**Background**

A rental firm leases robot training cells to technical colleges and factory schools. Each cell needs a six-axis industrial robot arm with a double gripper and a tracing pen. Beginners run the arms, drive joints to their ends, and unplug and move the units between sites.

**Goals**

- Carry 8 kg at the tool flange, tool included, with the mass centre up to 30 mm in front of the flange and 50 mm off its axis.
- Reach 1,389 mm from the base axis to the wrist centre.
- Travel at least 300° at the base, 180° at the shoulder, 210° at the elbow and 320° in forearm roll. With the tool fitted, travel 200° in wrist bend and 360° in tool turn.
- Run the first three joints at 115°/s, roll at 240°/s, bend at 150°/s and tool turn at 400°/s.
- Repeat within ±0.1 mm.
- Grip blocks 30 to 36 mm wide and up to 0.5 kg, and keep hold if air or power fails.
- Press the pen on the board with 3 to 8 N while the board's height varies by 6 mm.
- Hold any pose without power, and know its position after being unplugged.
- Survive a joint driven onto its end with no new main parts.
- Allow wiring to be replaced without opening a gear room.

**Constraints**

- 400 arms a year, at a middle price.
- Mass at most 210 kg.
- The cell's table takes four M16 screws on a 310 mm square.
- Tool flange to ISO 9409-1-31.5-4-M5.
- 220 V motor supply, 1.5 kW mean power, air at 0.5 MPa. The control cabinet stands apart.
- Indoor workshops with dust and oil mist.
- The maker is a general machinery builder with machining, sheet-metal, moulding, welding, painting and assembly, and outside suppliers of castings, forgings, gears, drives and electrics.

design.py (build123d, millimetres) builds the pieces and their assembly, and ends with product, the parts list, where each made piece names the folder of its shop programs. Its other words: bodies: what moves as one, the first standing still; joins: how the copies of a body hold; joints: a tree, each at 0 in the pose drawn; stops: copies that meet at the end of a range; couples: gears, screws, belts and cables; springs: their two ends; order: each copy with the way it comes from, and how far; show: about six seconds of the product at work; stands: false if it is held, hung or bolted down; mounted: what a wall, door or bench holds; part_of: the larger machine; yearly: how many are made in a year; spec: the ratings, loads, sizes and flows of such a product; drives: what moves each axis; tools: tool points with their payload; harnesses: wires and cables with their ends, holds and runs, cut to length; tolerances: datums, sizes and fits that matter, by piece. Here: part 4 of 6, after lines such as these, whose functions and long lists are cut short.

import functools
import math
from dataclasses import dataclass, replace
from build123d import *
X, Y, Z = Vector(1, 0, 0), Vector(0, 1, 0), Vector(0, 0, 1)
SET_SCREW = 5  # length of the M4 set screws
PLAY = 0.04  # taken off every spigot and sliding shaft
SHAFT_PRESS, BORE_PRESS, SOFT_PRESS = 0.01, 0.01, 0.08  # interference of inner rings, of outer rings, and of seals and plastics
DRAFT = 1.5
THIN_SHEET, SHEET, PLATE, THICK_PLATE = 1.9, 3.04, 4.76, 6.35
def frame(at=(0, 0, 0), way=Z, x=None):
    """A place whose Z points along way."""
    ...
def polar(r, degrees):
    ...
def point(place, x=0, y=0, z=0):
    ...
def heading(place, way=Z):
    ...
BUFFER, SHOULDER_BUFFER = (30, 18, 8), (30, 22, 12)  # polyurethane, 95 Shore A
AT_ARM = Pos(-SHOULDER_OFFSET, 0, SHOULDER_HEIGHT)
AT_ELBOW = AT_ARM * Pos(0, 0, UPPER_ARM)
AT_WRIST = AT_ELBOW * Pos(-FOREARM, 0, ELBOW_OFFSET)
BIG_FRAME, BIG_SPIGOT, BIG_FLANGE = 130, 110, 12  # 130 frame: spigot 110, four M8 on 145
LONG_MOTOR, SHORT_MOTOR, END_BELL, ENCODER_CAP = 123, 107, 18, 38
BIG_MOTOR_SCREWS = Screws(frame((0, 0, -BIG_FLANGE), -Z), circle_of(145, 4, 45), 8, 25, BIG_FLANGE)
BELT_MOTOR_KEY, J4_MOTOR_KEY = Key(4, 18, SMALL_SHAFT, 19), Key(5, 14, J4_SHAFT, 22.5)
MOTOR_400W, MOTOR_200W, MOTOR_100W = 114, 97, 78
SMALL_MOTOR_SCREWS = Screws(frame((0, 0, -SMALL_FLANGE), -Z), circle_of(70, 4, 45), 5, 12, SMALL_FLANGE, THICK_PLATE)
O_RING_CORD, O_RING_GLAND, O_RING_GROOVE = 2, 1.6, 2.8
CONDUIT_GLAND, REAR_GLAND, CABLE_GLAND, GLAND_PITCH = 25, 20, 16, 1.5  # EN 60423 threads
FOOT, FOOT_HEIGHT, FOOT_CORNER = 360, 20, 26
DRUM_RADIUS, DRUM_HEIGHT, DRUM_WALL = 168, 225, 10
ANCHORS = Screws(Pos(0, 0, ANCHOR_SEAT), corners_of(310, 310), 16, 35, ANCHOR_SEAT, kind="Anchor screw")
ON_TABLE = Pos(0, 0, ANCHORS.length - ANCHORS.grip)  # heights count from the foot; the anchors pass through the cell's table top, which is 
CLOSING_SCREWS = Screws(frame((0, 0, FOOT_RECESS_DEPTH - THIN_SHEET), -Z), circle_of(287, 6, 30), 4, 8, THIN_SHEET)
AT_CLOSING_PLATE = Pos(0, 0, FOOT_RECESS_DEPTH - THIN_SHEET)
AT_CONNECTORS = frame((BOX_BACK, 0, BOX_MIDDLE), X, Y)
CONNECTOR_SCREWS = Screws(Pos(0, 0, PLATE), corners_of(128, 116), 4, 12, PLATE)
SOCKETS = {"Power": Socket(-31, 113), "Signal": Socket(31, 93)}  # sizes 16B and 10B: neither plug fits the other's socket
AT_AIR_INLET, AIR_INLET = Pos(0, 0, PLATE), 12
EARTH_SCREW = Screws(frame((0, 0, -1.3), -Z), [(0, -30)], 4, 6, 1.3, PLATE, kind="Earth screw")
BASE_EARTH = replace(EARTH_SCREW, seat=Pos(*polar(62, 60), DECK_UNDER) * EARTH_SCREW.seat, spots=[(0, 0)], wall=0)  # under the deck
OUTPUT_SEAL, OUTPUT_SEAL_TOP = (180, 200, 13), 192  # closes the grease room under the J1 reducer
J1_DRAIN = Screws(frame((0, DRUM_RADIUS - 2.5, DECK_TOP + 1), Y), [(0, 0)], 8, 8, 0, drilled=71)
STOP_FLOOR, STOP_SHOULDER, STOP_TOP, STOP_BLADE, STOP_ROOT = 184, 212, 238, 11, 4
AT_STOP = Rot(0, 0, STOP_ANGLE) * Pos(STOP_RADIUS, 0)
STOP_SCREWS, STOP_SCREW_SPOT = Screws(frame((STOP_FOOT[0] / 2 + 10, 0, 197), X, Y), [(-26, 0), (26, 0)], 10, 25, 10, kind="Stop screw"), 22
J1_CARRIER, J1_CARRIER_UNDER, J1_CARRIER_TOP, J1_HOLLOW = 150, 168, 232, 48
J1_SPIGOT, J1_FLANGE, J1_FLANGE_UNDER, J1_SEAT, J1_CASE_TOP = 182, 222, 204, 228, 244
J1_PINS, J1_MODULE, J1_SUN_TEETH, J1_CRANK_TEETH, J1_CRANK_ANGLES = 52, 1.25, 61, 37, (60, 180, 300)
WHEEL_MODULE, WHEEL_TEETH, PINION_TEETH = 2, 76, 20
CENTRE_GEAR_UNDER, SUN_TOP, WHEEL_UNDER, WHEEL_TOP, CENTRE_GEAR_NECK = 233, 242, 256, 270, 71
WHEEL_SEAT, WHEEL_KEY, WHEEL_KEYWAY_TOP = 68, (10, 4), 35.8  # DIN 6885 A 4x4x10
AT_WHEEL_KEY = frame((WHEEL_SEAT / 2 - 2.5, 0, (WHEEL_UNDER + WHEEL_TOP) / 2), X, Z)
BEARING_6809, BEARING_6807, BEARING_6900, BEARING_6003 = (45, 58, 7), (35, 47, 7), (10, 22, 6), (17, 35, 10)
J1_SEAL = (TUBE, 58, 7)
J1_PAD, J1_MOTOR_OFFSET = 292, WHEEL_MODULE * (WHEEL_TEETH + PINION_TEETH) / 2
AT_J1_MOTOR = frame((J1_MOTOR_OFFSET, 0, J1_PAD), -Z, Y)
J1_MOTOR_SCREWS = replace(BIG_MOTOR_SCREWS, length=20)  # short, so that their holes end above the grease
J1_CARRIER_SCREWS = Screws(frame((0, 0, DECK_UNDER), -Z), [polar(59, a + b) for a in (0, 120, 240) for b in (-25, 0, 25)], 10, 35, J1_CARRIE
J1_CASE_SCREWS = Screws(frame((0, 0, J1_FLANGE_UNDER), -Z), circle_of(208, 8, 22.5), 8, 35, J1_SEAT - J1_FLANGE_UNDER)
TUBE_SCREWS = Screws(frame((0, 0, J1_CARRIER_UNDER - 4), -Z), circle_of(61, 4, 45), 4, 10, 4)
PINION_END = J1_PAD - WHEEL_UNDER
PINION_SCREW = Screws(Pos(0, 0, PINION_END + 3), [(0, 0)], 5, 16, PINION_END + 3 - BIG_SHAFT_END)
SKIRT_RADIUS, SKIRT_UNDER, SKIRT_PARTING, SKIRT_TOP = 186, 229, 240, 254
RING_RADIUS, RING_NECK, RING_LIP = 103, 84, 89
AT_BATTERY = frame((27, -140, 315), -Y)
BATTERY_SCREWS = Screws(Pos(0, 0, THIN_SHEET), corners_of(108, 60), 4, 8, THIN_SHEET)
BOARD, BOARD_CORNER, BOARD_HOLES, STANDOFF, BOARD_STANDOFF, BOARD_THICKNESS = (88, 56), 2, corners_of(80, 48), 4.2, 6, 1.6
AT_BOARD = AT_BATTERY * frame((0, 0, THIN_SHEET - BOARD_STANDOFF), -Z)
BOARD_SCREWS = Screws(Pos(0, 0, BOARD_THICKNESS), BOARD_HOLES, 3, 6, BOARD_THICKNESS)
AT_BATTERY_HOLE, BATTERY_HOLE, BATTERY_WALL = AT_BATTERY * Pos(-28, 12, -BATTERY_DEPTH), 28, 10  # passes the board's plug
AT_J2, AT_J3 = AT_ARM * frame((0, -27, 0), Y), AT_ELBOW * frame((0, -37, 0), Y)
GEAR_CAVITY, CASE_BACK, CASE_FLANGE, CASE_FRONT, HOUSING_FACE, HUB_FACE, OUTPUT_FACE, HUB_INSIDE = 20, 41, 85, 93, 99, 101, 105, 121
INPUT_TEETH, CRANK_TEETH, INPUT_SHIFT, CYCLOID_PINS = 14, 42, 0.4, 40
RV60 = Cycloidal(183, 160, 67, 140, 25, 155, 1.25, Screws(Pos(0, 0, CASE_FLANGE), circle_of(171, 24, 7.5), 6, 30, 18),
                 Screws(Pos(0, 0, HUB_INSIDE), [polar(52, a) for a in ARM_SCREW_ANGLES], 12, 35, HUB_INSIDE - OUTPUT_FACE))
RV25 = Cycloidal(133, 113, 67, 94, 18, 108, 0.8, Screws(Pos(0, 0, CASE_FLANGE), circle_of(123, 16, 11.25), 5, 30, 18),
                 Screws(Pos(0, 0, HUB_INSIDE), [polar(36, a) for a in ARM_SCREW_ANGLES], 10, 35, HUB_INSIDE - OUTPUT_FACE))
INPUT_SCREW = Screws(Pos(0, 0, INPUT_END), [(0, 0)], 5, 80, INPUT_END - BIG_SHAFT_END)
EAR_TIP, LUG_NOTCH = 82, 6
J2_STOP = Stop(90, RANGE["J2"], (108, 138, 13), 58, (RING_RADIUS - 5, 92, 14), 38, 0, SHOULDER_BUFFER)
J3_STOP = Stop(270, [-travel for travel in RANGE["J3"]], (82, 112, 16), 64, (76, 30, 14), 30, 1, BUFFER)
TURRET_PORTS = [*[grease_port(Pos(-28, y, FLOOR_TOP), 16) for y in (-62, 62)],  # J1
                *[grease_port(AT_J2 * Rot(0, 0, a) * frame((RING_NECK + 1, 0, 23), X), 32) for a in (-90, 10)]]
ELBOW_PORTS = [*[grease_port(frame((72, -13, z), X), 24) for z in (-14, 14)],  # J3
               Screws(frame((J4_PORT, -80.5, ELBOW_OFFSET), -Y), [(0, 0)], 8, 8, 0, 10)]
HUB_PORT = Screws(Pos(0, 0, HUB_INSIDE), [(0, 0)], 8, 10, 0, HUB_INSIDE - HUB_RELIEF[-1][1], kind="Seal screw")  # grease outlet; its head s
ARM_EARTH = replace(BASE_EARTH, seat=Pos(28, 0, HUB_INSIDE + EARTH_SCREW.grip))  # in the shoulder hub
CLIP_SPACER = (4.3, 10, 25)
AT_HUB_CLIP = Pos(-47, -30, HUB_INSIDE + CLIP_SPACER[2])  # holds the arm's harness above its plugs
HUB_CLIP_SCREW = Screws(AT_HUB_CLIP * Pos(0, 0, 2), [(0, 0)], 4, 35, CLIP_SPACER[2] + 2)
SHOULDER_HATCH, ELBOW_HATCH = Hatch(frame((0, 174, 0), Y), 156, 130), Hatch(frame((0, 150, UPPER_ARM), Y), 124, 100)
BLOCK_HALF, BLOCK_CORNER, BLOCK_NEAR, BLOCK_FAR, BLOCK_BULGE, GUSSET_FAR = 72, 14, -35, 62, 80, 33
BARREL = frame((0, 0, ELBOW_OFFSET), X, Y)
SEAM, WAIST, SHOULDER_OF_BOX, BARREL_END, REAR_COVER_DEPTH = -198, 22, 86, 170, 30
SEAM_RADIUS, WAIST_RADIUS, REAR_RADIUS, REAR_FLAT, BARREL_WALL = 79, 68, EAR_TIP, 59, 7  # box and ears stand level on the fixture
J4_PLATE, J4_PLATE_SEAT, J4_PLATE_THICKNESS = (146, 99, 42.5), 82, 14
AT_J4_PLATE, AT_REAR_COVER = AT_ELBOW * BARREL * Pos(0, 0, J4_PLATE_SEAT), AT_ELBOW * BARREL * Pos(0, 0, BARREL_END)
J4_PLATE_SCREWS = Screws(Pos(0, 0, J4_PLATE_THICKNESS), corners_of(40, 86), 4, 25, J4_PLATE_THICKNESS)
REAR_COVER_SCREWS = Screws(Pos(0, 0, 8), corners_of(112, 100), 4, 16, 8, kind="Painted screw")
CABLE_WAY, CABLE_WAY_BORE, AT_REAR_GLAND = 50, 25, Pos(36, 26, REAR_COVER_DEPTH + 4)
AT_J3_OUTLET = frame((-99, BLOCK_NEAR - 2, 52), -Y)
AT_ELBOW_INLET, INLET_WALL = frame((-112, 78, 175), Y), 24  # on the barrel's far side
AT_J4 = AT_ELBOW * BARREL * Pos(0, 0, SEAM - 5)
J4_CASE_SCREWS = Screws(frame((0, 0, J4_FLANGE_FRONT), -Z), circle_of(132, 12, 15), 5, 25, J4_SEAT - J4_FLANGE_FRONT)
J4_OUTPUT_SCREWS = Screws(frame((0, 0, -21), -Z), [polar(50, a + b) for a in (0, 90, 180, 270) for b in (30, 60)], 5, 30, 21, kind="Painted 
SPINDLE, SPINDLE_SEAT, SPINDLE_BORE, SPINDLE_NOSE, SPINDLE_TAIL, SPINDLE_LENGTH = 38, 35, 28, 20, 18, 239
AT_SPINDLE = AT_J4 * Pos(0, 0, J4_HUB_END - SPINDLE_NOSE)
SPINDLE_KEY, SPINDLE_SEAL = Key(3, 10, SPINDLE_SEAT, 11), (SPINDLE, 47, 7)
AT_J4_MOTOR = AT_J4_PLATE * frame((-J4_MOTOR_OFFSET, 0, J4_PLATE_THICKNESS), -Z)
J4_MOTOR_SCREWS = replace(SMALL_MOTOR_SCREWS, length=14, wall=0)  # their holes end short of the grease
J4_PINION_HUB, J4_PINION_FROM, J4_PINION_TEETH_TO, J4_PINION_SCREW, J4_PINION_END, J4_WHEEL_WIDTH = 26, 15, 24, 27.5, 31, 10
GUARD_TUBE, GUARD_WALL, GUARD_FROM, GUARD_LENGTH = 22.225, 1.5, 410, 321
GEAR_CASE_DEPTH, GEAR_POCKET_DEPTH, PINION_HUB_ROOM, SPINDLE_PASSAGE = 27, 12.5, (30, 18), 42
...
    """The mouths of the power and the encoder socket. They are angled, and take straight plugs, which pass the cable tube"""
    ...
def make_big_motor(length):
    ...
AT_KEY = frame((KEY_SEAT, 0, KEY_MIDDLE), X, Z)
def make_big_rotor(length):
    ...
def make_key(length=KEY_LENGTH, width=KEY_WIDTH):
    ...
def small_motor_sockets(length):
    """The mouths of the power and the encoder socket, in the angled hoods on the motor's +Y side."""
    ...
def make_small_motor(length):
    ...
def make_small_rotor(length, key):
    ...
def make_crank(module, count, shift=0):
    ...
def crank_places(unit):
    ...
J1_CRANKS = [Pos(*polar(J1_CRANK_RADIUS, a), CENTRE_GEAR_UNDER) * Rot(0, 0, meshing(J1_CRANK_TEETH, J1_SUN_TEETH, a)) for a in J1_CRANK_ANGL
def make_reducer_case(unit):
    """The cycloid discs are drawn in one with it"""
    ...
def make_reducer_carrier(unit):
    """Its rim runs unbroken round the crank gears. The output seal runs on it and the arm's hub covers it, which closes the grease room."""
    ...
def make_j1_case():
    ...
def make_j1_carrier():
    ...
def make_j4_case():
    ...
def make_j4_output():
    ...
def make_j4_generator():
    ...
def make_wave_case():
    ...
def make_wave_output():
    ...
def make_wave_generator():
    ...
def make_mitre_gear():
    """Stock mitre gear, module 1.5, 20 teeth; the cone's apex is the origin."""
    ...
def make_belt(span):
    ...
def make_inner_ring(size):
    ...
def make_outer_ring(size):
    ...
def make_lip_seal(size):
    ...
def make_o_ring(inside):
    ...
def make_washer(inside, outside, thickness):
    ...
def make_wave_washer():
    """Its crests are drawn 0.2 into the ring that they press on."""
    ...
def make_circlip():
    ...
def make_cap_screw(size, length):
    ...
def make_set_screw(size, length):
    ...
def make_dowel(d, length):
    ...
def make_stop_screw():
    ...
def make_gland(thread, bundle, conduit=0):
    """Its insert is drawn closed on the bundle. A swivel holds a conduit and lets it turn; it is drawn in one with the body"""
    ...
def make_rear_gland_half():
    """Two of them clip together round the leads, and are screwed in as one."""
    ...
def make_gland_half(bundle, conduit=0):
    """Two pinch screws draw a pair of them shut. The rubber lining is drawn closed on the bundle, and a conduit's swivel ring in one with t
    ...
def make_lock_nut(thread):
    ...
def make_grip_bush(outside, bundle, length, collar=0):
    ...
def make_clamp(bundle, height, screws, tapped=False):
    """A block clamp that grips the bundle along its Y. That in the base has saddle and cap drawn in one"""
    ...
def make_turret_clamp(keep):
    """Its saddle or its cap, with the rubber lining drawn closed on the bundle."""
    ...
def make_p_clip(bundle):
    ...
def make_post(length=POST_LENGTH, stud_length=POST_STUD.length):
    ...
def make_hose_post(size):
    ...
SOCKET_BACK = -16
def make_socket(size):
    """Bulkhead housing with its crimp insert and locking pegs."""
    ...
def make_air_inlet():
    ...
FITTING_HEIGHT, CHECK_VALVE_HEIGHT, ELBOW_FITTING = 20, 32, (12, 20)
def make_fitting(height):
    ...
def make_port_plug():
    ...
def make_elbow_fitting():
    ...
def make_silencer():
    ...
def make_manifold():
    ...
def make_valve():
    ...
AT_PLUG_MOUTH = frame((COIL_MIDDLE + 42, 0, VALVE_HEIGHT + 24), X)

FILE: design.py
def make_valve_plug():
    with BuildPart() as plug:
        prism(panel(40, 20, 2, (COIL_MIDDLE, 0)), VALVE_HEIGHT + 6, VALVE_HEIGHT + 38)
        chamfer(plug.edges().group_by(Axis.Z)[-1], 1.5)
        prism(panel(16 - SOFT_PRESS, 10 - SOFT_PRESS, 1, (COIL_MIDDLE - 6, 0)), VALVE_HEIGHT, VALVE_HEIGHT + 14, mode=Mode.SUBTRACT)
        turned([(0, -24), (7, -24), (7, -12), (9, -12), (9, 0, 2), (0, 0)], AT_PLUG_MOUTH)
    return plug.part


def make_terminal_box():
    with BuildPart() as box:
        prism(panel(*TERMINAL_BOX[:2], 3), 0, TERMINAL_BOX[2])
        chamfer(box.edges().group_by(Axis.Z)[-1], 2)
        prism(panel(TERMINAL_BOX[0] + 20, TERMINAL_BOX[1], 3), 0, TERMINAL_SCREWS.grip)
        clearance_holes(TERMINAL_SCREWS)
    return box.part


def tee(half, floor, top, gap=0):
    """The section of a jaw in its T-slot."""
    side = [(half + 3 + gap, floor - gap), (half + 3 + gap, floor + 3 + gap), (half + gap, floor + 3 + gap), (half + gap, top)]
    return outline([*side, *[(-x, z) for x, z in side[::-1]]])


CHUCK_THREADS, GRIPPER_THREADS = [CHUCK_SCREWS, *CHUCK_PORTS], [GRIPPER_SCREWS, *GRIPPER_PORTS]
REED, REED_LENGTH = 4, 22
CHUCK_REEDS = [Rot(0, 0, a) * Pos(CHUCK / 2 - 1.5, 0, 34) for a in (75, 110)]
GRIPPER_SLOTS = [frame((20, side * (GRIPPER[1] / 2 - 1.5), z), -X, Y) for side in (1, -1) for z in (39, 7)]
GRIPPER_REED = GRIPPER_SLOTS[0]


def make_chuck():
    with BuildPart() as chuck:
        turned([(0, 0), (CHUCK / 2, 0), (CHUCK / 2, CHUCK_HEIGHT - 2), (CHUCK / 2 - 2, CHUCK_HEIGHT), (0, CHUCK_HEIGHT)])
        for angle in CHUCK_JAW_ANGLES:
            prism(tee(5, CHUCK_HEIGHT - 8, CHUCK_HEIGHT, 0.04), 13, CHUCK / 2, Rot(0, 0, angle) * ALONG_FOREARM, mode=Mode.SUBTRACT)
        bore(REED, -40, 40, *CHUCK_REEDS)
        bore(12, 0, 2, *[port.seat for port in CHUCK_PORTS])
        for screws in CHUCK_THREADS:
            tapped_holes(screws)
    return chuck.part


def make_chuck_slide():
    with BuildPart() as slide:
        prism(tee(5, CHUCK_HEIGHT - 8, CHUCK_JAW_SEAT), 14, 40, ALONG_FOREARM)
        tapped_holes(TOP_JAW_SCREWS)
    return slide.part


def make_gripper():
    length, width, height = GRIPPER
    ways = [ALONG_FOREARM * Pos(side * y, z) for y, z in GRIPPER_RODS for side in (-1, 1)]
    with BuildPart() as gripper:
        prism(panel(width, height, 2, (0, height / 2)), -length / 2, length / 2, ALONG_FOREARM)
        bore(GRIPPER_ROD, -length / 2, length / 2, *ways)
        for end in (-1, 1):  # the rods' wipers
            bore(GRIPPER_ROD + 4, end * length / 2, end * (length / 2 - 1), *ways)
        bore(REED, -length, length, *GRIPPER_SLOTS)
        bore(18, height - 1.5, height)  # cap of the pinion that keeps the jaws in step
        for screws in GRIPPER_THREADS:
            tapped_holes(screws)
    return gripper.part


def make_gripper_slide():
    """Sunk screws hold the end plate on its own rods; two holes face the other jaw's."""
    inside = GRIPPER_JAW - FINGER_SCREWS.wall
    own, other = ([ALONG_FOREARM * Pos(side * y, z) for y, z in GRIPPER_RODS] for side in (1, -1))
    with BuildPart() as slide:
        prism(panel(END_PLATE_WIDTH, END_PLATE_TO - END_PLATE_FROM, 2, (0, (END_PLATE_FROM + END_PLATE_TO) / 2)), inside, GRIPPER_JAW, ALONG_FOREARM)
        rod(GRIPPER_ROD - PLAY, 2 - GRIPPER[0] / 2, inside, *own)
        bore(GRIPPER_ROD + 2, GRIPPER_JAW - 4, GRIPPER_JAW, *own)
        rod(GRIPPER_ROD - 1, GRIPPER_JAW - 4, GRIPPER_JAW - 1, *own)
        for place in own:
            prism(hexagon(3), GRIPPER_JAW - 3, GRIPPER_JAW, place, mode=Mode.SUBTRACT)
        bore(GRIPPER_ROD + 1, inside, GRIPPER_JAW, *other)
        tapped_holes(FINGER_SCREWS)
    return slide.part


def make_reed_switch():
    with BuildPart() as switch:
        rod(REED, 0, REED_LENGTH)
    return switch.part


# ======== Where the copies stand
FLIP = Rot(180, 0, 0)
AT_J1_ROTOR = AT_J1_MOTOR * Rot(0, 0, 90 - meshing(PINION_TEETH, WHEEL_TEETH, 0))
AT_J4_ROTOR, AT_J4_WHEEL = (place * Rot(0, 0, 180) for place in (AT_J4_MOTOR, AT_SPINDLE * Pos(0, 0, J4_WHEEL_SEAT)))  # the pinion's screw looks outward
AT_J4_BEARING = AT_SPINDLE * Pos(0, 0, SPINDLE_LENGTH - BEARING_6807[2])
AT_J5, AT_J6 = AT_WRIST * AT_J5_UNIT, AT_WRIST * AT_J6_UNIT
AT_J6_OUTPUT = AT_WRIST * AT_FLANGE * frame((0, 0, -FLANGE_THICKNESS), -Z)
AT_J6_SHAFT, AT_CROSS_SHAFT = AT_WRIST * frame(way=-X, x=Z), AT_WRIST * frame(way=-Y) * Rot(0, 0, 180 / MITRE_TEETH)
BELT_MOTORS = [AT_WRIST * place for place in AT_WRIST_MOTOR.values()]
MOTOR_PULLEYS = [place * Pos(0, 0, BELT_MIDDLE - MOTOR_SEAT - BELT_TRACK) for place in BELT_MOTORS]
WRIST_PULLEYS = [place * Pos(0, 0, BELT_MIDDLE + BELT_TRACK) * FLIP for place in (AT_WRIST * frame(way=Y), AT_CROSS_SHAFT)]
PULLEY_SHAFTS = [AT_J5, AT_CROSS_SHAFT * CROSS_SHAFT_END]
WRIST_KEYS = [AT_SPINDLE * SPINDLE_KEY.place, *[place * WAVE_KEY.place for place in (*PULLEY_SHAFTS, AT_J6 * Rot(0, 0, 90))],
              *[place * MITRE_KEY.place for place in (AT_CROSS_SHAFT, AT_J6_SHAFT)]]
CENTRE_BEARINGS = [Pos(0, 0, z) for _, z, _ in CENTRE_GEAR_SEATS]
THIN_BEARINGS = [AT_J4_BEARING, AT_WRIST * AT_TRUNNION * Pos(0, 0, TRUNNION_END - BEARING_6807[2])]
CROSS_BEARINGS = [AT_WRIST * AT_TRUNNION * Pos(0, 0, z) for _, z, _ in TRUNNION_SEATS]
AT_J6_BEARING = AT_J6_SHAFT * Pos(0, 0, J6_BEARING_FROM)
HATCHES = [AT_ARM * hatch.place for hatch in (SHOULDER_HATCH, ELBOW_HATCH)]
HUB_GLANDS, AT_TOWER_GLAND = [place * Pos(0, 0, SHEET) * Rot(0, 0, 90) for place in HATCHES], AT_TOWER * Pos(0, 0, TOWER_HEIGHT)  # each half bridges a cover's seam
SPLIT_GLANDS = {"shoulder": ("upper arm", HUB_GLANDS[0], HUB_GLAND_SCREWS), "elbow": ("upper arm", HUB_GLANDS[1], HUB_GLAND_SCREWS),
                "tower": ("turret", AT_TOWER_GLAND, TOWER_GLAND_SCREWS)}
AT_BARREL_BUSH, AT_NECK_BUSH = AT_J4_PLATE * Pos(CABLE_WAY, 0), AT_WRIST * ALONG_FOREARM * Pos(0, 0, GUARD_FROM - NECK_BUSH)
VALVES = [AT_MANIFOLD * place for place in AT_VALVES]
VALVE_FITTINGS = [p for valve in VALVES[:2] for p in VALVE_PORTS.at(valve).places()]
SPARE_PORTS = VALVE_PORTS.at(VALVES[2]).places()  # the third valve is a spare, and plugged
TOOL_FITTINGS, AT_CHUCK_ELBOW = [*[AT_GRIPPER * port.seat for port in GRIPPER_PORTS], AT_CHUCK * CHUCK_PORTS[1].seat], AT_CHUCK * CHUCK_PORTS[0].seat
AT_SUPPLY_FITTING = SUPPLY_PORT.at(AT_MANIFOLD).places()[0]
REEDS = [*[AT_CHUCK * place for place in CHUCK_REEDS], AT_GRIPPER * GRIPPER_REED]
CHUCK_JAWS, GRIPPER_JAWS = [AT_CHUCK * Rot(0, 0, a) for a in CHUCK_JAW_ANGLES], [AT_GRIPPER * Rot(0, 0, a) for a in (0, 180)]
AT_HOLDER = AT_CHUCK * Pos(0, 0, CHUCK_HEIGHT)
ZERO_PLATES = [Pos(7.5 + ZERO_PLATE[1] / 2 - SKIRT_RADIUS, 0, SKIRT_TOP) * Rot(0, 0, 90), AT_WRIST * frame((ZERO_PLATE[1] / 2 - WRIST_FRONT, -WRIST_HALF, 0), -Y, Z)]
AT_PEN_SPRING = AT_HOLDER * Pos(0, 0, HOLDER_FLOOR)
AT_PEN = AT_PEN_SPRING * Pos(0, 0, PEN_SPRING["fitted_length"])


def on_round(place, angle, radius, z, lean=0):
    """On a round face about the Z of a place, with Y along it. Lean is the angle at which the face draws in."""
    return place * Rot(0, 0, angle) * Pos(radius, 0, z) * Rot(0, -lean, 0) * frame(way=X, x=Y)


def in_notch(stop, place):
    return place * SIDE_VIEW * Rot(0, 0, stop.middle) * frame((stop.lug[0] + 3.5, 0, -stop.lug_tip - LUG_NOTCH), x=Y)


# The mates of the two zero plates, and a pair each for J2, J3 and J4: the piece that it is bonded to, and its place
DRUM_LEAN = 4 / (DRUM_HEIGHT - FOOT_HEIGHT)
INDEX_PLATES = [
    ("Base", on_round(Location(), 180, DRUM_RADIUS - 4 + 9 * DRUM_LEAN, DRUM_HEIGHT - 9, math.degrees(DRUM_LEAN))),
    ("Turret", on_round(AT_ARM * SIDE_VIEW, J2_STOP.middle, RING_RADIUS, -J2_STOP.lug_tip)),
    ("Upper arm", in_notch(J2_STOP, AT_ARM)),
    ("Upper arm", in_notch(J3_STOP, AT_ELBOW)),
    ("Elbow housing", on_round(AT_ELBOW * SIDE_VIEW, J3_STOP.middle, BLOCK_BULGE - drawn_in(BLOCK_FAR - 5), 5 - BLOCK_FAR, -DRAFT)),
    ("Elbow housing", on_round(AT_ELBOW * BARREL, ZERO_LUG_ANGLE, SEAM_RADIUS - 0.1, SEAM + 6, 1)),
    ("Forearm", AT_WRIST * ALONG_FOREARM * Rot(0, 0, ZERO_LUG_ANGLE) * frame((FORE_FLANGE + 4, 0, FORE_FLANGE_BACK), x=Y)),
    ("Forearm", on_round(AT_WRIST * SIDE_VIEW, 180, FORE_RADIUS - drawn_in(FORK_GAP + 6), FORK_GAP + 6, DRAFT)),
]


def buffer_places(stop, place):
    length, width, thickness = stop.buffer
    return [place * SIDE_VIEW * Rot(0, 0, angle) * Pos(stop.lug[1] - length / 2, side * thickness, -stop.ear_from) * Rot(side * stop.ear_draft, 0, 0)
            * frame((0, 0, stop.ear_from - EAR_TIP + 1 + width / 2), Y * -side) for angle, side in stop.ends]


STOP_BUFFERS = [*[AT_STOP * frame((0, side * STOP_BLADE / 2, STOP_TOP - BUFFER[1] / 2), Y * side) for side in (-1, 1)], *buffer_places(J3_STOP, AT_ELBOW)]
SHOULDER_BUFFERS = buffer_places(J2_STOP, AT_ARM)
GREASE_PLUGS = [*[port.seat for port in TURRET_PORTS], *[AT_ELBOW * port.seat for port in ELBOW_PORTS],
                *[AT_J4_PLATE * port.seat for port in GEAR_CASE_PORTS], J1_DRAIN.seat, *[AT_WRIST * port.seat for port in WRIST_PORTS]]

# Each fastening: the body that it is on, and its screws
FASTENINGS = {
    "anchors": ("base", [ANCHORS]),
    "closing plate": ("base", [CLOSING_SCREWS]),
    "base clamp": ("base", [BASE_CLAMP_SCREWS.at(AT_BASE_CLAMP)]),
    "connector plate": ("base", [CONNECTOR_SCREWS.at(AT_CONNECTORS)]),
    "sockets": ("base", [socket.screws.at(AT_CONNECTORS * socket.place) for socket in SOCKETS.values()]),
    "earth": ("base", [EARTH_SCREW.at(AT_CONNECTORS)]),
    "base earth": ("base", [BASE_EARTH]),
    "arm earth": ("upper arm", [ARM_EARTH.at(AT_J2)]),
    "stop block": ("base", [STOP_SCREWS.at(AT_STOP)]),
    "J1 carrier": ("base", [J1_CARRIER_SCREWS]),
    "cable tube": ("base", [TUBE_SCREWS]),
    "J1 case": ("turret", [J1_CASE_SCREWS]),
    "J1 motor": ("turret", [J1_MOTOR_SCREWS.at(AT_J1_MOTOR)]),
    "J1 pinion": ("J1 rotor", [PINION_SCREW.at(AT_J1_ROTOR)]),
    "battery cover": ("turret", [BATTERY_SCREWS.at(AT_BATTERY)]),
    "battery board": ("turret", [BOARD_SCREWS.at(AT_BOARD)]),
    "turret clamp": ("turret", [TURRET_CLAMP_SCREWS.at(AT_TURRET_CLAMP)]),
    "cable clip": ("turret", [TURRET_CLIP_SCREW]),
    "tower": ("turret", [TOWER_SCREWS.at(AT_TOWER)]),
    **{f"{name} gland": (body, [screws.at(place)]) for name, (body, place, screws) in SPLIT_GLANDS.items()},
    **{f"{name} pinch {k}": (body, [PINCH_SCREW.at(place * half)]) for name, (body, place, _) in SPLIT_GLANDS.items() for k, half in enumerate(HALVES, 1)},
    "J2 case": ("turret", [RV60.case_screws.at(AT_J2)]),
    "J2 motor": ("turret", [BIG_MOTOR_SCREWS.at(AT_J2)]),
    "J2 input gear": ("J2 rotor", [INPUT_SCREW.at(AT_J2)]),
    "J2 carrier": ("upper arm", [RV60.arm_screws.at(AT_J2)]),
    "J3 carrier": ("upper arm", [RV25.arm_screws.at(AT_J3)]),
    "hub ports": ("upper arm", [HUB_PORT.at(AT_J2), HUB_PORT.at(AT_J3)]),
    "hub clip": ("upper arm", [HUB_CLIP_SCREW.at(AT_J2)]),
    "hub covers": ("upper arm", [hatch.screws.at(AT_ARM * hatch.place) for hatch in (SHOULDER_HATCH, ELBOW_HATCH)]),
    "J3 case": ("elbow", [RV25.case_screws.at(AT_J3)]),
    "J3 motor": ("elbow", [BIG_MOTOR_SCREWS.at(AT_J3)]),
    "J3 input gear": ("J3 rotor", [INPUT_SCREW.at(AT_J3)]),
    "J4 case": ("elbow", [J4_CASE_SCREWS.at(AT_J4)]),
    "J4 plate": ("elbow", [J4_PLATE_SCREWS.at(AT_J4_PLATE)]),
    "J4 motor": ("elbow", [J4_MOTOR_SCREWS.at(AT_J4_MOTOR)]),
    "J4 gear case": ("elbow", [GEAR_CASE_SCREWS.at(AT_J4_PLATE)]),
    "rear cover": ("elbow", [REAR_COVER_SCREWS.at(AT_REAR_COVER)]),
    "valve plate": ("elbow", [VALVE_PLATE_SCREWS.at(AT_VALVE_PLATE)]),
    "manifold": ("elbow", [MANIFOLD_SCREWS.at(AT_MANIFOLD)]),
    "valves": ("elbow", [VALVE_SCREWS.at(place) for place in VALVES]),
    "terminal box": ("elbow", [TERMINAL_SCREWS.at(AT_TERMINALS)]),
    "J4 output": ("forearm", [J4_OUTPUT_SCREWS.at(AT_J4)]),
    "J5 case": ("forearm", [WAVE_CASE_SCREWS.at(AT_J5)]),
    "bearing cap": ("forearm", [CAP_SCREWS.at(AT_WRIST * AT_CAP)]),
    **{f"{axis} motor": ("forearm", [SMALL_MOTOR_SCREWS.at(place)]) for axis, place in zip(BELT_SPAN, BELT_MOTORS)},
    **{f"{axis} plate": ("forearm", [MOTOR_PLATE_SCREWS.at(place)]) for axis, place in zip(BELT_SPAN, BELT_MOTORS)},
    "side cover 1": ("forearm", [COVER_SCREWS.at(AT_WRIST * AT_COVERS[0])]),
    "side cover 2": ("forearm", [FAR_COVER_SCREWS.at(AT_WRIST * AT_COVERS[1])]),
    "J5 output": ("wrist", [WAVE_OUTPUT_SCREWS.at(AT_J5)]),
    "J5 pulley": ("J5 input", [END_SCREW.at(PULLEY_SHAFTS[0])]),
    "J6 pulley": ("cross shaft", [END_SCREW.at(PULLEY_SHAFTS[1])]),
    "trunnion": ("wrist", [TRUNNION_SCREWS.at(AT_WRIST * AT_TRUNNION)]),
    "J6 case": ("wrist", [WAVE_CASE_SCREWS.at(AT_J6)]),

    "J6 housing": ("wrist", [J6_HOUSING_SCREWS.at(AT_WRIST * AT_J6_HOUSING)]),
    "tool flange": ("flange", [FLANGE_SCREWS.at(AT_WRIST * AT_FLANGE)]),
    "tool plate": ("flange", [TOOL_SCREWS.at(AT_TOOL)]),
    **{f"bracket leg {k}": ("flange", [screws.at(AT_TOOL)]) for k, screws in enumerate(VEE_SCREWS, 1)},
    "chuck": ("flange", [CHUCK_SCREWS.at(AT_CHUCK)]),
    "gripper": ("flange", [GRIPPER_SCREWS.at(AT_GRIPPER)]),
    "hose clip": ("flange", [CLIP_SCREW.at(AT_TOOL_CLIP)]),
    **{f"{name} post": (post.body, [POST_SCREW.at(post.clip)]) for name, post in HOSE_POSTS.items()},
    **{f"chuck jaw {k}": (f"chuck jaw {k}", [TOP_JAW_SCREWS.at(place)]) for k, place in enumerate(CHUCK_JAWS, 1)},
    **{f"finger {k}": (f"finger {k}", [FINGER_SCREWS.at(place)]) for k, place in enumerate(GRIPPER_JAWS, 1)},
}
SCREW_PLACES, SCREW_COPIES = {}, {label: [] for label in FASTENINGS}
for label, (_, patterns) in FASTENINGS.items():
    for pattern in patterns:
        for spot in pattern.places():
            alike = SCREW_PLACES.setdefault((pattern.kind, pattern.size, pattern.length), [])
            alike.append(spot)
            SCREW_COPIES[label].append(f"{pattern.kind} M{pattern.size}x{pattern.length}-{len(alike)}")

# Set screws keep keyed hubs from sliding: the body, the hub's place, the height of the screw, and the key that it bears on
SET_SCREWS = [("J5 rotor", MOTOR_PULLEYS[0], PULLEY_SCREW, BELT_MOTOR_KEY), ("J6 rotor", MOTOR_PULLEYS[1], PULLEY_SCREW, BELT_MOTOR_KEY),
              ("J4 rotor", AT_J4_ROTOR, J4_PINION_SCREW, J4_MOTOR_KEY), ("cross shaft", AT_CROSS_SHAFT, MITRE_SCREW, MITRE_KEY),
              ("J6 input", AT_J6_SHAFT, MITRE_SCREW, MITRE_KEY), ("J6 input", AT_J6_SHAFT, J6_SHAFT_SCREW, WAVE_KEY)]


def copies(places, piece):
    return [ON_TABLE * place * piece for place in places]


def cap_screws(size, length, kind="Screw"):
    return copies(SCREW_PLACES[kind, size, length], make_cap_screw(size, length))


if __name__ == "__main__":
    assembly = Compound(children=[
        ON_TABLE * make_base(),  # Base-1
        ON_TABLE * AT_STOP * make_stop_block(),  # Stop block-1
        *copies(STOP_SCREWS.at(AT_STOP).places(), make_stop_screw()),  # Stop screw M10x25
        ON_TABLE * Pos(0, 0, OUTPUT_SEAL_TOP) * FLIP * make_lip_seal(OUTPUT_SEAL),  # J1 output seal-1
        ON_TABLE * AT_CLOSING_PLATE * make_closing_plate(),  # Closing plate-1
        ON_TABLE * AT_BASE_CLAMP * make_clamp(J1_BUNDLE, BASE_CLAMP_HEIGHT, BASE_CLAMP_SCREWS, tapped=True),  # Base harness clamp-1
        ON_TABLE * AT_CONNECTORS * make_connector_plate(),  # Connector plate-1
        ON_TABLE * AT_CONNECTORS * SOCKETS["Power"].place * make_socket(SOCKETS["Power"]),  # Power socket-1
        ON_TABLE * AT_CONNECTORS * SOCKETS["Signal"].place * make_socket(SOCKETS["Signal"]),  # Signal socket-1
        ON_TABLE * AT_CONNECTORS * AT_AIR_INLET * make_air_inlet(),  # Air inlet-1
        ON_TABLE * AT_CONNECTORS * FLIP * make_lock_nut(AIR_INLET),  # Air inlet nut-1
        ON_TABLE * make_j1_case(),  # J1 reducer case-1
        ON_TABLE * make_j1_carrier(),  # J1 reducer carrier-1
        *copies(J1_CRANKS, make_crank(J1_MODULE, J1_CRANK_TEETH)),  # J1 crank gear
        ON_TABLE * Pos(0, 0, J1_SEAT + 3) * make_o_ring(J1_SPIGOT - 2 * O_RING_GLAND),  # J1 O-ring-1
        ON_TABLE * make_cable_tube(),  # Cable tube-1
        ON_TABLE * make_tube_liner(),  # Tube liner-1
        ON_TABLE * Pos(0, 0, TUBE_O_RING) * make_o_ring(J1_HOLLOW - 2 * O_RING_GLAND),  # Tube O-ring-1
        ON_TABLE * make_centre_gear(),  # Centre gear-1
        ON_TABLE * AT_WHEEL_KEY * make_key(*WHEEL_KEY),  # Wheel key-1
        ON_TABLE * make_centre_wheel(),  # Centre wheel-1
        *copies(CENTRE_BEARINGS, make_inner_ring(BEARING_6809)),  # Bearing 6809 inner ring
        *copies(CENTRE_BEARINGS, make_outer_ring(BEARING_6809)),  # Bearing 6809 outer ring
        ON_TABLE * make_bearing_spacer(),  # Bearing spacer-1
        ON_TABLE * Pos(0, 0, WHEEL_TOP) * make_circlip(),  # Circlip-1
        ON_TABLE * make_turret(),  # Turret-1
        ON_TABLE * Pos(0, 0, J1_PAD) * FLIP * make_lip_seal(J1_SEAL),  # J1 lip seal-1
        ON_TABLE * AT_TOWER * make_harness_tower(),  # Harness tower-1
        *copies([AT_TOWER_GLAND * half for half in HALVES], make_gland_half(J1_BUNDLE)),  # Tower gland half
        *copies([AT_J1_MOTOR, AT_J3], make_big_motor(SHORT_MOTOR)),  # Motor 1000 W
        *copies([AT_J1_ROTOR, AT_J3], make_big_rotor(SHORT_MOTOR)),  # Rotor 1000 W
        ON_TABLE * AT_J2 * make_big_motor(LONG_MOTOR),  # Motor 1500 W-1
        ON_TABLE * AT_J2 * make_big_rotor(LONG_MOTOR),  # Rotor 1500 W-1
        *copies([place * AT_KEY for place in (AT_J1_ROTOR, AT_J2, AT_J3)], make_key()),  # Parallel key
        *copies([place * Pos(0, 0, O_RING_GLAND / 2) for place in (AT_J1_MOTOR, AT_J2, AT_J3)], make_o_ring(BIG_SPIGOT)),  # Motor O-ring
        ON_TABLE * AT_J1_ROTOR * make_j1_pinion(),  # J1 pinion-1
        ON_TABLE * AT_J1_ROTOR * Pos(0, 0, PINION_END) * make_washer(5.5, 28, 3),  # Shaft end washer-1
        ON_TABLE * AT_BATTERY * make_battery_cover(),  # Battery cover-1
        *copies([AT_BOARD * Pos(x, y, -BOARD_STANDOFF) for x, y in BOARD_HOLES], make_washer(3, STANDOFF, BOARD_STANDOFF)),  # Standoff
        ON_TABLE * AT_BOARD * make_battery_board(),  # Battery board-1
        ON_TABLE * AT_BATTERY_HOLE * Pos(0, 0, -BATTERY_WALL) * make_grip_bush(BATTERY_HOLE + NECK_SQUEEZE, BATTERY_BUNDLE, BATTERY_WALL, 2),  # Battery grommet-1
        ON_TABLE * AT_TURRET_CLAMP * make_turret_clamp(Keep.BOTTOM),  # Turret harness clamp-1
        ON_TABLE * AT_TURRET_CLAMP * make_turret_clamp(Keep.TOP),  # Turret clamp cap-1
        ON_TABLE * AT_TURRET_CLIP * make_p_clip(BRANCH_BUNDLE),  # Cable clip-1
        *copies(STOP_BUFFERS, make_buffer(BUFFER)),  # Stop buffer
        *copies(SHOULDER_BUFFERS, make_buffer(SHOULDER_BUFFER)),  # Shoulder buffer
        *copies(ZERO_PLATES, make_zero_plate(ZERO_PLATE)),  # Zero plate
        *copies([place for _, place in INDEX_PLATES], make_zero_plate(INDEX_PLATE)),  # Index plate
        ON_TABLE * AT_J2 * make_reducer_case(RV60),  # J2 reducer case-1
        ON_TABLE * AT_J2 * make_reducer_carrier(RV60),  # J2 reducer carrier-1
        *copies([AT_J2 * place for place in crank_places(RV60)], make_crank(RV60.module, CRANK_TEETH, -INPUT_SHIFT)),  # J2 crank gear
        ON_TABLE * AT_J2 * Pos(0, 0, CASE_FRONT) * FLIP * make_lip_seal(RV60.seal),  # J2 output seal-1
        ON_TABLE * AT_J2 * Pos(0, 0, RV60.seat - 6) * make_o_ring(RV60.spigot - 2 * O_RING_GLAND),  # J2 O-ring-1
        ON_TABLE * AT_J2 * make_input_gear(RV60),  # J2 input gear-1
        ON_TABLE * AT_ARM * make_upper_arm(),  # Upper arm-1
        ON_TABLE * AT_J2 * AT_HUB_CLIP * FLIP * make_washer(*CLIP_SPACER),  # Clip spacer-1
        ON_TABLE * AT_J2 * AT_HUB_CLIP * make_p_clip(ARM_BUNDLE),  # Harness clip-1
        *copies([HATCHES[0] * half for half in HALVES], make_hub_cover(SHOULDER_HATCH)),  # Shoulder hub cover
        *copies([HATCHES[1] * half for half in HALVES], make_hub_cover(ELBOW_HATCH)),  # Elbow hub cover
        *copies([HUB_GLANDS[0] * half for half in HALVES], make_gland_half(SHOULDER_BUNDLE)),  # Shoulder gland half
        *copies([HUB_GLANDS[1] * half for half in HALVES], make_gland_half(ARM_BUNDLE, CONDUIT)),  # Hub gland half
        ON_TABLE * AT_ELBOW * AT_ELBOW_INLET * make_gland(CONDUIT_GLAND, ARM_BUNDLE, CONDUIT),  # Conduit gland-1
        ON_TABLE * AT_J3 * make_reducer_case(RV25),  # J3 reducer case-1
        ON_TABLE * AT_J3 * make_reducer_carrier(RV25),  # J3 reducer carrier-1
        *copies([AT_J3 * place for place in crank_places(RV25)], make_crank(RV25.module, CRANK_TEETH, -INPUT_SHIFT)),  # J3 crank gear
        ON_TABLE * AT_J3 * Pos(0, 0, CASE_FRONT) * FLIP * make_lip_seal(RV25.seal),  # J3 output seal-1
        ON_TABLE * AT_J3 * Pos(0, 0, RV25.seat - 6) * make_o_ring(RV25.spigot - 2 * O_RING_GLAND),  # J3 O-ring-1
        ON_TABLE * AT_J3 * make_input_gear(RV25),  # J3 input gear-1
        ON_TABLE * AT_ELBOW * make_elbow_housing(),  # Elbow housing-1
        ON_TABLE * AT_REAR_COVER * make_rear_cover(),  # Rear cover-1
        ON_TABLE * AT_ELBOW * AT_J3_OUTLET * make_gland(CABLE_GLAND, BRANCH_BUNDLE),  # Cable gland-1
        *copies([AT_REAR_COVER * AT_REAR_GLAND * half for half in HALVES], make_rear_gland_half()),  # Rear gland half
        ON_TABLE * AT_J4 * make_j4_case(),  # J4 circular spline-1
        ON_TABLE * AT_J4 * make_j4_output(),  # J4 flexspline-1
        ON_TABLE * AT_J4 * make_j4_generator(),  # J4 wave generator-1
        ON_TABLE * AT_SPINDLE * make_j4_spindle(),  # J4 spindle-1
        ON_TABLE * AT_J4_WHEEL * make_j4_wheel(),  # J4 gear wheel-1
        *copies(THIN_BEARINGS, make_inner_ring(BEARING_6807)),  # Bearing 6807 inner ring
        *copies(THIN_BEARINGS, make_outer_ring(BEARING_6807)),  # Bearing 6807 outer ring
        ON_TABLE * AT_J4_PLATE * make_j4_plate(),  # J4 motor plate-1
        ON_TABLE * AT_J4_BEARING * Pos(0, 0, BEARING_6807[2]) * make_wave_washer(),  # J4 wave washer-1
        ON_TABLE * AT_J4_PLATE * make_j4_gear_case(),  # J4 gear case-1
        *copies([AT_J4_PLATE * place * Pos(0, 0, -CASE_DOWEL[1] / 2) for place in AT_CASE_DOWELS], make_dowel(*CASE_DOWEL)),  # Case dowel
        ON_TABLE * AT_J4_PLATE * Pos(0, 0, -GEAR_CASE_DEPTH) * make_lip_seal(SPINDLE_SEAL),  # J4 lip seal-1
        ON_TABLE * AT_J4_PLATE * make_tube_bush(),  # Tube bush-1
        ON_TABLE * AT_J4_PLATE * POST_STUD.seat * make_post(),  # Harness post-1
        ON_TABLE * AT_BARREL_BUSH * make_grip_bush(CABLE_WAY_BORE + SOFT_PRESS, BARREL_BUNDLE, J4_PLATE_THICKNESS, 2),  # Barrel grommet-1
        ON_TABLE * AT_J4_MOTOR * make_small_motor(MOTOR_400W),  # Motor 400 W-1
        ON_TABLE * AT_J4_ROTOR * make_small_rotor(MOTOR_400W, J4_MOTOR_KEY),  # Rotor 400 W-1
        ON_TABLE * BELT_MOTORS[0] * make_small_motor(MOTOR_200W),  # Motor 200 W-1
        ON_TABLE * BELT_MOTORS[0] * make_small_rotor(MOTOR_200W, BELT_MOTOR_KEY),  # Rotor 200 W-1
        ON_TABLE * BELT_MOTORS[1] * make_small_motor(MOTOR_100W),  # Motor 100 W-1
        ON_TABLE * BELT_MOTORS[1] * make_small_rotor(MOTOR_100W, BELT_MOTOR_KEY),  # Rotor 100 W-1
        ON_TABLE * AT_J4_ROTOR * J4_MOTOR_KEY.place * make_key(J4_MOTOR_KEY.length, J4_MOTOR_KEY.width),  # Pinion key-1
        *copies([place * BELT_MOTOR_KEY.place for place in BELT_MOTORS], make_key(BELT_MOTOR_KEY.length, BELT_MOTOR_KEY.width)),  # Pulley key
        *copies(WRIST_KEYS, make_key(WAVE_KEY.length, WAVE_KEY.width)),  # Wrist key
        ON_TABLE * AT_J4_ROTOR * make_j4_pinion(),  # J4 pinion-1
        ON_TABLE * AT_WRIST * make_forearm(),  # Forearm-1
        ON_TABLE * AT_NECK_BUSH * make_grip_bush(NECK_BORE + NECK_SQUEEZE, WRIST_BUNDLE, NECK_BUSH),  # Neck grommet-1
        ON_TABLE * AT_NECK_BUSH * Pos(0, 0, NECK_BUSH) * make_guard_tube(),  # Guard tube-1
        *copies([AT_WRIST * place for place in AT_COVERS], make_side_cover()),  # Side cover
        *copies(BELT_MOTORS, make_motor_plate()),  # Wrist motor plate
        *copies(MOTOR_PULLEYS, make_motor_pulley()),  # Motor pulley
        *copies(WRIST_PULLEYS, make_wrist_pulley()),  # Wrist pulley
        *copies([END_SCREW.at(place).places(END_WASHER[2])[0] for place in PULLEY_SHAFTS], make_washer(*END_WASHER)),  # Pulley washer
        ON_TABLE * AT_WRIST * frame((0, BELT_MIDDLE, 0), Y) * make_belt(BELT_SPAN["J5"]),  # J5 belt-1
        ON_TABLE * AT_WRIST * frame((0, -BELT_MIDDLE, 0), Y) * make_belt(BELT_SPAN["J6"]),  # J6 belt-1
        ON_TABLE * AT_J5 * make_wave_case(),  # J5 circular spline-1
        ON_TABLE * AT_J5 * make_wave_output(),  # J5 flexspline-1
        ON_TABLE * AT_J5 * make_wave_generator(),  # J5 wave generator-1
        ON_TABLE * AT_WRIST * make_wrist_body(),  # Wrist body-1
        ON_TABLE * AT_WRIST * AT_TRUNNION * make_trunnion(),  # Trunnion-1
        ON_TABLE * AT_WRIST * AT_CAP * make_bearing_cap(),  # Bearing cap-1
        *copies(CROSS_BEARINGS, make_inner_ring(BEARING_6900)),  # Bearing 6900 inner ring
        *copies(CROSS_BEARINGS, make_outer_ring(BEARING_6900)),  # Bearing 6900 outer ring
        ON_TABLE * AT_CROSS_SHAFT * make_cross_shaft(),  # Cross shaft-1
        ON_TABLE * AT_WRIST * AT_TRUNNION * make_cross_spacer(),  # Cross shaft spacer-1
        *copies([AT_CROSS_SHAFT, AT_J6_SHAFT], make_mitre_gear()),  # Bevel gear
        *copies([place * Pos(0, 0, MITRE_BACK) for place in (AT_CROSS_SHAFT, AT_J6_SHAFT)], make_washer(*MITRE_SHIM)),  # Shim
        ON_TABLE * AT_J6_SHAFT * make_j6_shaft(),  # J6 shaft-1
        ON_TABLE * AT_J6_BEARING * make_inner_ring(BEARING_6003),  # Bearing 6003 inner ring-1
        ON_TABLE * AT_J6_BEARING * make_outer_ring(BEARING_6003),  # Bearing 6003 outer ring-1
        ON_TABLE * AT_J6 * make_wave_case(),  # J6 circular spline-1
        ON_TABLE * AT_J6_OUTPUT * make_wave_output(),  # J6 flexspline-1
        ON_TABLE * AT_J6 * Rot(0, 0, 90) * make_wave_generator(),  # J6 wave generator-1
        ON_TABLE * AT_WRIST * AT_J6_HOUSING * make_j6_housing(),  # J6 housing-1
        ON_TABLE * AT_WRIST * AT_J6_HOUSING * Pos(0, 0, J6_HOUSING_LENGTH) * FLIP * make_lip_seal(J6_SEAL),  # J6 lip seal-1
        ON_TABLE * AT_WRIST * AT_FLANGE * make_tool_flange(),  # Tool flange-1
        ON_TABLE * AT_TOOL * AT_DOWEL * Pos(0, 0, -4) * make_dowel(FLANGE_DOWEL, 16),  # Flange dowel-1
        ON_TABLE * AT_TOOL * make_tool_plate(),  # Tool plate-1
        ON_TABLE * AT_VEE * make_vee_bracket(),  # Tool bracket-1
        *copies([AT_TOOL_CLIP, *[post.clip for post in HOSE_POSTS.values()]], make_p_clip(HOSE_BUNDLE)),  # Hose clip
        ON_TABLE * HOSE_POSTS["Valve"].place * make_hose_post(HOSE_POSTS["Valve"]),  # Valve post-1
        ON_TABLE * HOSE_POSTS["Forearm"].place * make_hose_post(HOSE_POSTS["Forearm"]),  # Forearm post-1
        ON_TABLE * HOSE_POSTS["Wrist"].place * make_hose_post(HOSE_POSTS["Wrist"]),  # Wrist post-1
        ON_TABLE * AT_CHUCK * make_chuck(),  # Chuck body-1
        *copies(CHUCK_JAWS, make_chuck_slide()),  # Chuck slide
        *copies(CHUCK_JAWS, make_top_jaw()),  # Chuck jaw
        ON_TABLE * AT_HOLDER * make_pen_holder(),  # Pen holder-1
        ON_TABLE * AT_HOLDER * Pos(0, 0, HOLDER_LENGTH) * make_pen_collar(),  # Pen collar-1
        ON_TABLE * AT_PEN_SPRING * make_pen_spring(),  # Pen spring-1
        ON_TABLE * AT_PEN * make_pen(),  # Pen-1
        ON_TABLE * AT_PEN * Pos(0, 0, PEN_TIP) * make_nib(),  # Pen nib-1
        ON_TABLE * AT_GRIPPER * make_gripper(),  # Gripper body-1
        *copies(GRIPPER_JAWS, make_gripper_slide()),  # Gripper slide
        *copies(GRIPPER_JAWS, make_finger()),  # Gripper finger
        *copies(REEDS, make_reed_switch()),  # Reed switch
        ON_TABLE * AT_VALVE_PLATE * make_valve_plate(),  # Valve plate-1
        ON_TABLE * AT_MANIFOLD * make_manifold(),  # Manifold-1
        *copies(VALVES, make_valve()),  # Solenoid valve
        *copies(VALVES, make_valve_plug()),  # Valve plug
        *copies(EXHAUST_PORTS.at(AT_MANIFOLD).places(), make_silencer()),  # Silencer
        *copies([*VALVE_FITTINGS, *TOOL_FITTINGS], make_fitting(FITTING_HEIGHT)),  # Push-in fitting
        ON_TABLE * AT_SUPPLY_FITTING * make_fitting(CHECK_VALVE_HEIGHT),  # Check valve-1
        *copies(SPARE_PORTS, make_port_plug()),  # Port plug
        ON_TABLE * AT_CHUCK_ELBOW * make_elbow_fitting(),  # Elbow fitting-1
        ON_TABLE * AT_TERMINALS * make_terminal_box(),  # Terminal box-1

        *copies([place * frame((key.floor + key.width + SET_SCREW, 0, z), X) for _, place, z, key in SET_SCREWS], make_set_screw(4, SET_SCREW)),  # Set screw
        *copies(GREASE_PLUGS, make_set_screw(8, 8)),  # Grease plug
        *cap_screws(16, 35, "Anchor screw"),  # Anchor screw M16x35
        *cap_screws(4, 6, "Earth screw"),  # Earth screw M4x6
        *cap_screws(8, 10, "Seal screw"),  # Seal screw M8x10
        *cap_screws(4, 10, "Painted screw"),  # Painted screw M4x10
        *cap_screws(4, 16, "Painted screw"),  # Painted screw M4x16
        *cap_screws(5, 30, "Painted screw"),  # Painted screw M5x30
        *cap_screws(3, 6),  # Screw M3x6
        *cap_screws(3, 10),  # Screw M3x10
        *cap_screws(3, 12),  # Screw M3x12
        *cap_screws(3, 40),  # Screw M3x40
        *cap_screws(4, 8),  # Screw M4x8
        *cap_screws(4, 10),  # Screw M4x10
        *cap_screws(4, 12),  # Screw M4x12
        *cap_screws(4, 16),  # Screw M4x16
        *cap_screws(4, 25),  # Screw M4x25
        *cap_screws(4, 35),  # Screw M4x35
        *cap_screws(5, 12),  # Screw M5x12
        *cap_screws(5, 14),  # Screw M5x14
        *cap_screws(5, 16),  # Screw M5x16
        *cap_screws(5, 20),  # Screw M5x20
        *cap_screws(5, 25),  # Screw M5x25
        *cap_screws(5, 30),  # Screw M5x30
        *cap_screws(5, 80),  # Screw M5x80
        *cap_screws(6, 16),  # Screw M6x16
        *cap_screws(6, 30),  # Screw M6x30
        *cap_screws(8, 20),  # Screw M8x20
        *cap_screws(8, 25),  # Screw M8x25
        *cap_screws(8, 35),  # Screw M8x35
        *cap_screws(10, 35),  # Screw M10x35
        *cap_screws(12, 35),  # Screw M12x35
    ])


# ======== Wiring
# The cabinet, which is left out, holds the drives, the 24 V supply and the two-channel stop circuit. Its rails reach the base sockets:
#   220 V three-phase from each drive: J2 6 A, J1 and J3 4 A, J4 2.5 A, J5 1.5 A, J6 1.1 A, peaks to 12 A; power socket, six pins an axis (U, V, W, PE, brake pair)
#   24 V to each brake, switched by its drive and cut by the stop circuit: 0.9 A on J1 to J3, 0.3 A on J4 to J6; power socket
#   5 V, 0.1 A and a serial pair for each encoder, in a screened cable whose drain wire is earthed at the drive; signal socket, five pins an axis
#   24 V, 0.4 A for three valves and three reed switches, through the terminal box on the elbow; signal socket, pins 31 to 38
#   3.6 V, under 1 mA from the battery board in the turret to each encoder
# Turret, elbow and forearm are earthed through their motors' bare flanges; connector plate, base and upper arm each have a wire and a screw.
def terminal(copy, by, place, **more):
    return {"on": copy, "by": by, "at": point(ON_TABLE * place), "out": heading(place), "row": heading(place, X), **more}


def grip(copy, place, z=0):
    return {"by": copy, "at": point(ON_TABLE * place, z=z), "along": heading(place)}


def bow(start, end, foot, rise):
    """Points on the half ellipse that a loop makes between two holds that look along Y."""
    a, b = (Vector(p.X, foot, p.Z) for p in (point(ON_TABLE * start), point(ON_TABLE * end)))
    return [(a + b) / 2 + (a - b) / 2 * across + Y * rise * out for across, out in (polar(1, angle) for angle in range(15, 180, 30))]


def base_socket(name, size):
    place = AT_CONNECTORS * SOCKETS[name].place * Pos(0, 0, SOCKET_BACK) * FLIP
    pins = {str(k + 1): point(ON_TABLE * place, 4 * (k % 5 - 2), 5 * (k // 5 - 3.5)) for k in range(40)}
    pins["PE"] = point(ON_TABLE * place, 0, 20 - SOCKETS[name].length / 2)  # at the insert's end; it closes first and opens last
    return terminal(f"{name} socket-1", "lead", place, pins=pins, keyed=f"housing size {size}")


# Each axis: its motor, the motor's sockets, the phase wire and its current, the brake's current
MOTORS = {
    1: ("Motor 1000 W-1", [AT_J1_MOTOR * p for p in big_motor_sockets(SHORT_MOTOR)], "AWG18", 4, 0.9),
    2: ("Motor 1500 W-1", [AT_J2 * p for p in big_motor_sockets(LONG_MOTOR)], "AWG18", 6, 0.9),
    3: ("Motor 1000 W-2", [AT_J3 * p for p in big_motor_sockets(SHORT_MOTOR)], "AWG18", 4, 0.9),
    4: ("Motor 400 W-1", [AT_J4_MOTOR * p for p in small_motor_sockets(MOTOR_400W)], "AWG22", 2.5, 0.3),
    5: ("Motor 200 W-1", [BELT_MOTORS[0] * p for p in small_motor_sockets(MOTOR_200W)], "AWG22", 1.5, 0.3),
    6: ("Motor 100 W-1", [BELT_MOTORS[1] * p for p in small_motor_sockets(MOTOR_100W)], "AWG22", 1.1, 0.3),
}
TURRET_AXES, ARM_AXES, WRIST_AXES, BARE_MOTORS = (1, 2), (3, 4), (5, 6), (1, 2, 3)
SHOULDER_PLUGS = {"tool": ("Micro-Fit 2x4", 106), "p3": ("Mini-Fit 2x3", 116), "p456": ("Micro-Fit 2x9", 126), "s34": ("Micro-Fit 2x7", 135), "s56": ("Micro-Fit 2x8", 144),
                  "union": ("fitting", 153)}  # side by side along Y
POWER_PINS = {1: ("m1", 0), 2: ("m2", 0), 3: ("p3", 0), 4: ("p456", 0), 5: ("p456", 6), 6: ("p456", 12)}  # where each axis leaves the main harness
SIGNAL_PINS = {1: ("e1", 0), 2: ("e2", 0), 3: ("s34", 0), 4: ("s34", 7), 5: ("s56", 0), 6: ("s56", 7)}
ENCODER_CORES = [("5V", "red", 0.1), ("0V", "black", 0.1), ("SD+", "green", 0.1), ("SD-", "yellow", 0.1), ("FG", "clear", 0)]
TOOL_NETS = [("+24V", "brown"), ("0V", "blue"), ("Y1", "white"), ("Y2", "green"), ("Y3", "yellow"), ("X1", "grey"), ("X2", "pink"), ("X3", "red")]


def motor_ends(axes):
    ends = {}
    for n in axes:
        copy, (power, encoder), *_ = MOTORS[n]
        more = {"keyed": f"axis {n} sleeve", **({"fitted_in_place": True} if n in BARE_MOTORS and n in ARM_AXES else {})}
        ends[f"m{n}"] = terminal(copy, "M17 6" if n in BARE_MOTORS else "Micro-Fit 2x3", power, **more)
        ends[f"e{n}"] = terminal(copy, "M12 8" if n in BARE_MOTORS else "Micro-Fit 2x4", encoder, **more)
    return ends


def pins(number, *ends):
    """Each end is a plug and the count of its pins that come before those of this axis."""
    return [f"{plug}.{before + number}" for plug, before in ends]


def motor_wires(n, *ends):
    gauge, amps, brake_amps = MOTORS[n][2:]
    leads = [("U", f"{gauge} flex red", amps), ("V", f"{gauge} flex white", amps), ("W", f"{gauge} flex black", amps), ("PE", f"{gauge} flex green-yellow", 0),
             ("BK+", "AWG24 flex brown", brake_amps), ("BK-", "AWG24 flex blue", brake_amps)]
    return [[net if net == "PE" else f"J{n}_{net}", *pins(pin, *ends), wire, load] for pin, (net, wire, load) in enumerate(leads, 1)]


def battery_wires(n, *ends):
    """They follow the five pins of the encoder's cable, which the battery's own plug does not have."""
    return [[f"BAT{n}", *pins(6, *ends), "AWG26 flex red", 0.001], ["GND", *pins(7, *ends), "AWG26 flex black", 0.001]]


def tool_wires(*ends):
    return [[net, *pins(pin, *ends), f"AWG26 flex {colour}", 0.4] for pin, (net, colour) in enumerate(TOOL_NETS, 1)]


def encoder_cable(n, start, end):
    return {"kind": "5x0.14 screened ETFE torsion robot cable, a twisted quad and its drain wire", "d": 3.4, "from": start[0], "to": end[0],
            "cores": [[f"E{n}_{net}", str(start[1] + pin), str(end[1] + pin), colour, amps] for pin, (net, colour, amps) in enumerate(ENCODER_CORES, 1)]}


def shoulder_plugs(mate, way):
    """The arm's harness parts from the main one behind the shoulder's hub cover. No two of these plugs are alike; the hose has a push-in union."""
    return {name: {"by": by, "at": point(ON_TABLE * AT_ARM, -44, y, -34), "out": way, "row": X, "body": "upper arm", "mates": f"{mate}.{name}"}
            for name, (by, y) in SHOULDER_PLUGS.items()}


def wrist_plugs(mate, own, other, way):
    """The wrist's harness parts from the arm's under the rear cover, at plugs that pass through the guard tube."""
    spots = {"m5": (44, -7), "m6": (58, -7), "e5": (44, 7), "e6": (59, 7)}
    return {own + name: {"by": "Micro-Fit 2x3" if name[0] == "m" else "Micro-Fit 2x4", "at": point(ON_TABLE * AT_J4_PLATE, x, y, 52), "out": way, "row": Y, "body": "elbow",
                         "mates": f"{mate}.{other}{name}", "keyed": f"axis {name[1]} sleeve"} for name, (x, y) in spots.items()}


def earth(label, way):
    face = FASTENINGS[label][1][0].places(EARTH_SCREW.grip)[0]
    return {"on": SCREW_COPIES[label][0], "by": "ring M4", "at": point(ON_TABLE * face), "out": way, "row": heading(face)}


# Through J1 and J4 the wires and thin cables hang loose and greased inside their tubes, so that each twists by itself. The thickest, of 3.4 mm, bears 530 degrees a metre:
# J1 asks 515 on the 330 mm that lie along its axis, and J4 430 on 390 mm. At J2 and J3 they lie loose in a braid and in a conduit, which turns in swivels.
# The main harness hangs on the connector plate. It goes up through liner and tower one plug at a time, and a self-closing braid is then wrapped round its J2 loop.
# Clamps, grommets, flange glands and hub covers are all split, and are closed round the harnesses afterwards.
MAIN_HARNESS = {
    "name": "Main",
    "after": SCREW_COPIES["arm earth"][0],
    "ends": {
        "power": base_socket("Power", "16B"), "signal": base_socket("Signal", "10B"), **motor_ends(TURRET_AXES), **shoulder_plugs("Arm", -Z),
        "air": terminal("Air inlet-1", "fitting", AT_CONNECTORS * AT_AIR_INLET * Pos(0, 0, -18) * FLIP),
        "earth": earth("earth", -Z), "base_earth": earth("base earth", X), "arm_earth": earth("arm earth", Z),
        "battery": {"board": "Battery board-1", "ref": "J1"},
    },
    "holds": {
        "base": grip("Base harness clamp-1", AT_BASE_CLAMP * frame((0, 0, BASE_CLAMP_HEIGHT), Y)),
        "tower": grip("Tower gland half-1", AT_TOWER_GLAND, GLAND_GRIP / 2),
        "turret": grip("Turret harness clamp-1", IN_TURRET_CLAMP),
        "shoulder": grip("Shoulder gland half-1", HUB_GLANDS[0], GLAND_GRIP / 2),
        "clip": grip("Cable clip-1", AT_TURRET_CLIP * frame((CLIP_REACH, 0, BRANCH_BUNDLE / 2 + 2), Y)),
        "box": grip("Battery grommet-1", AT_BATTERY_HOLE, -4),
    },
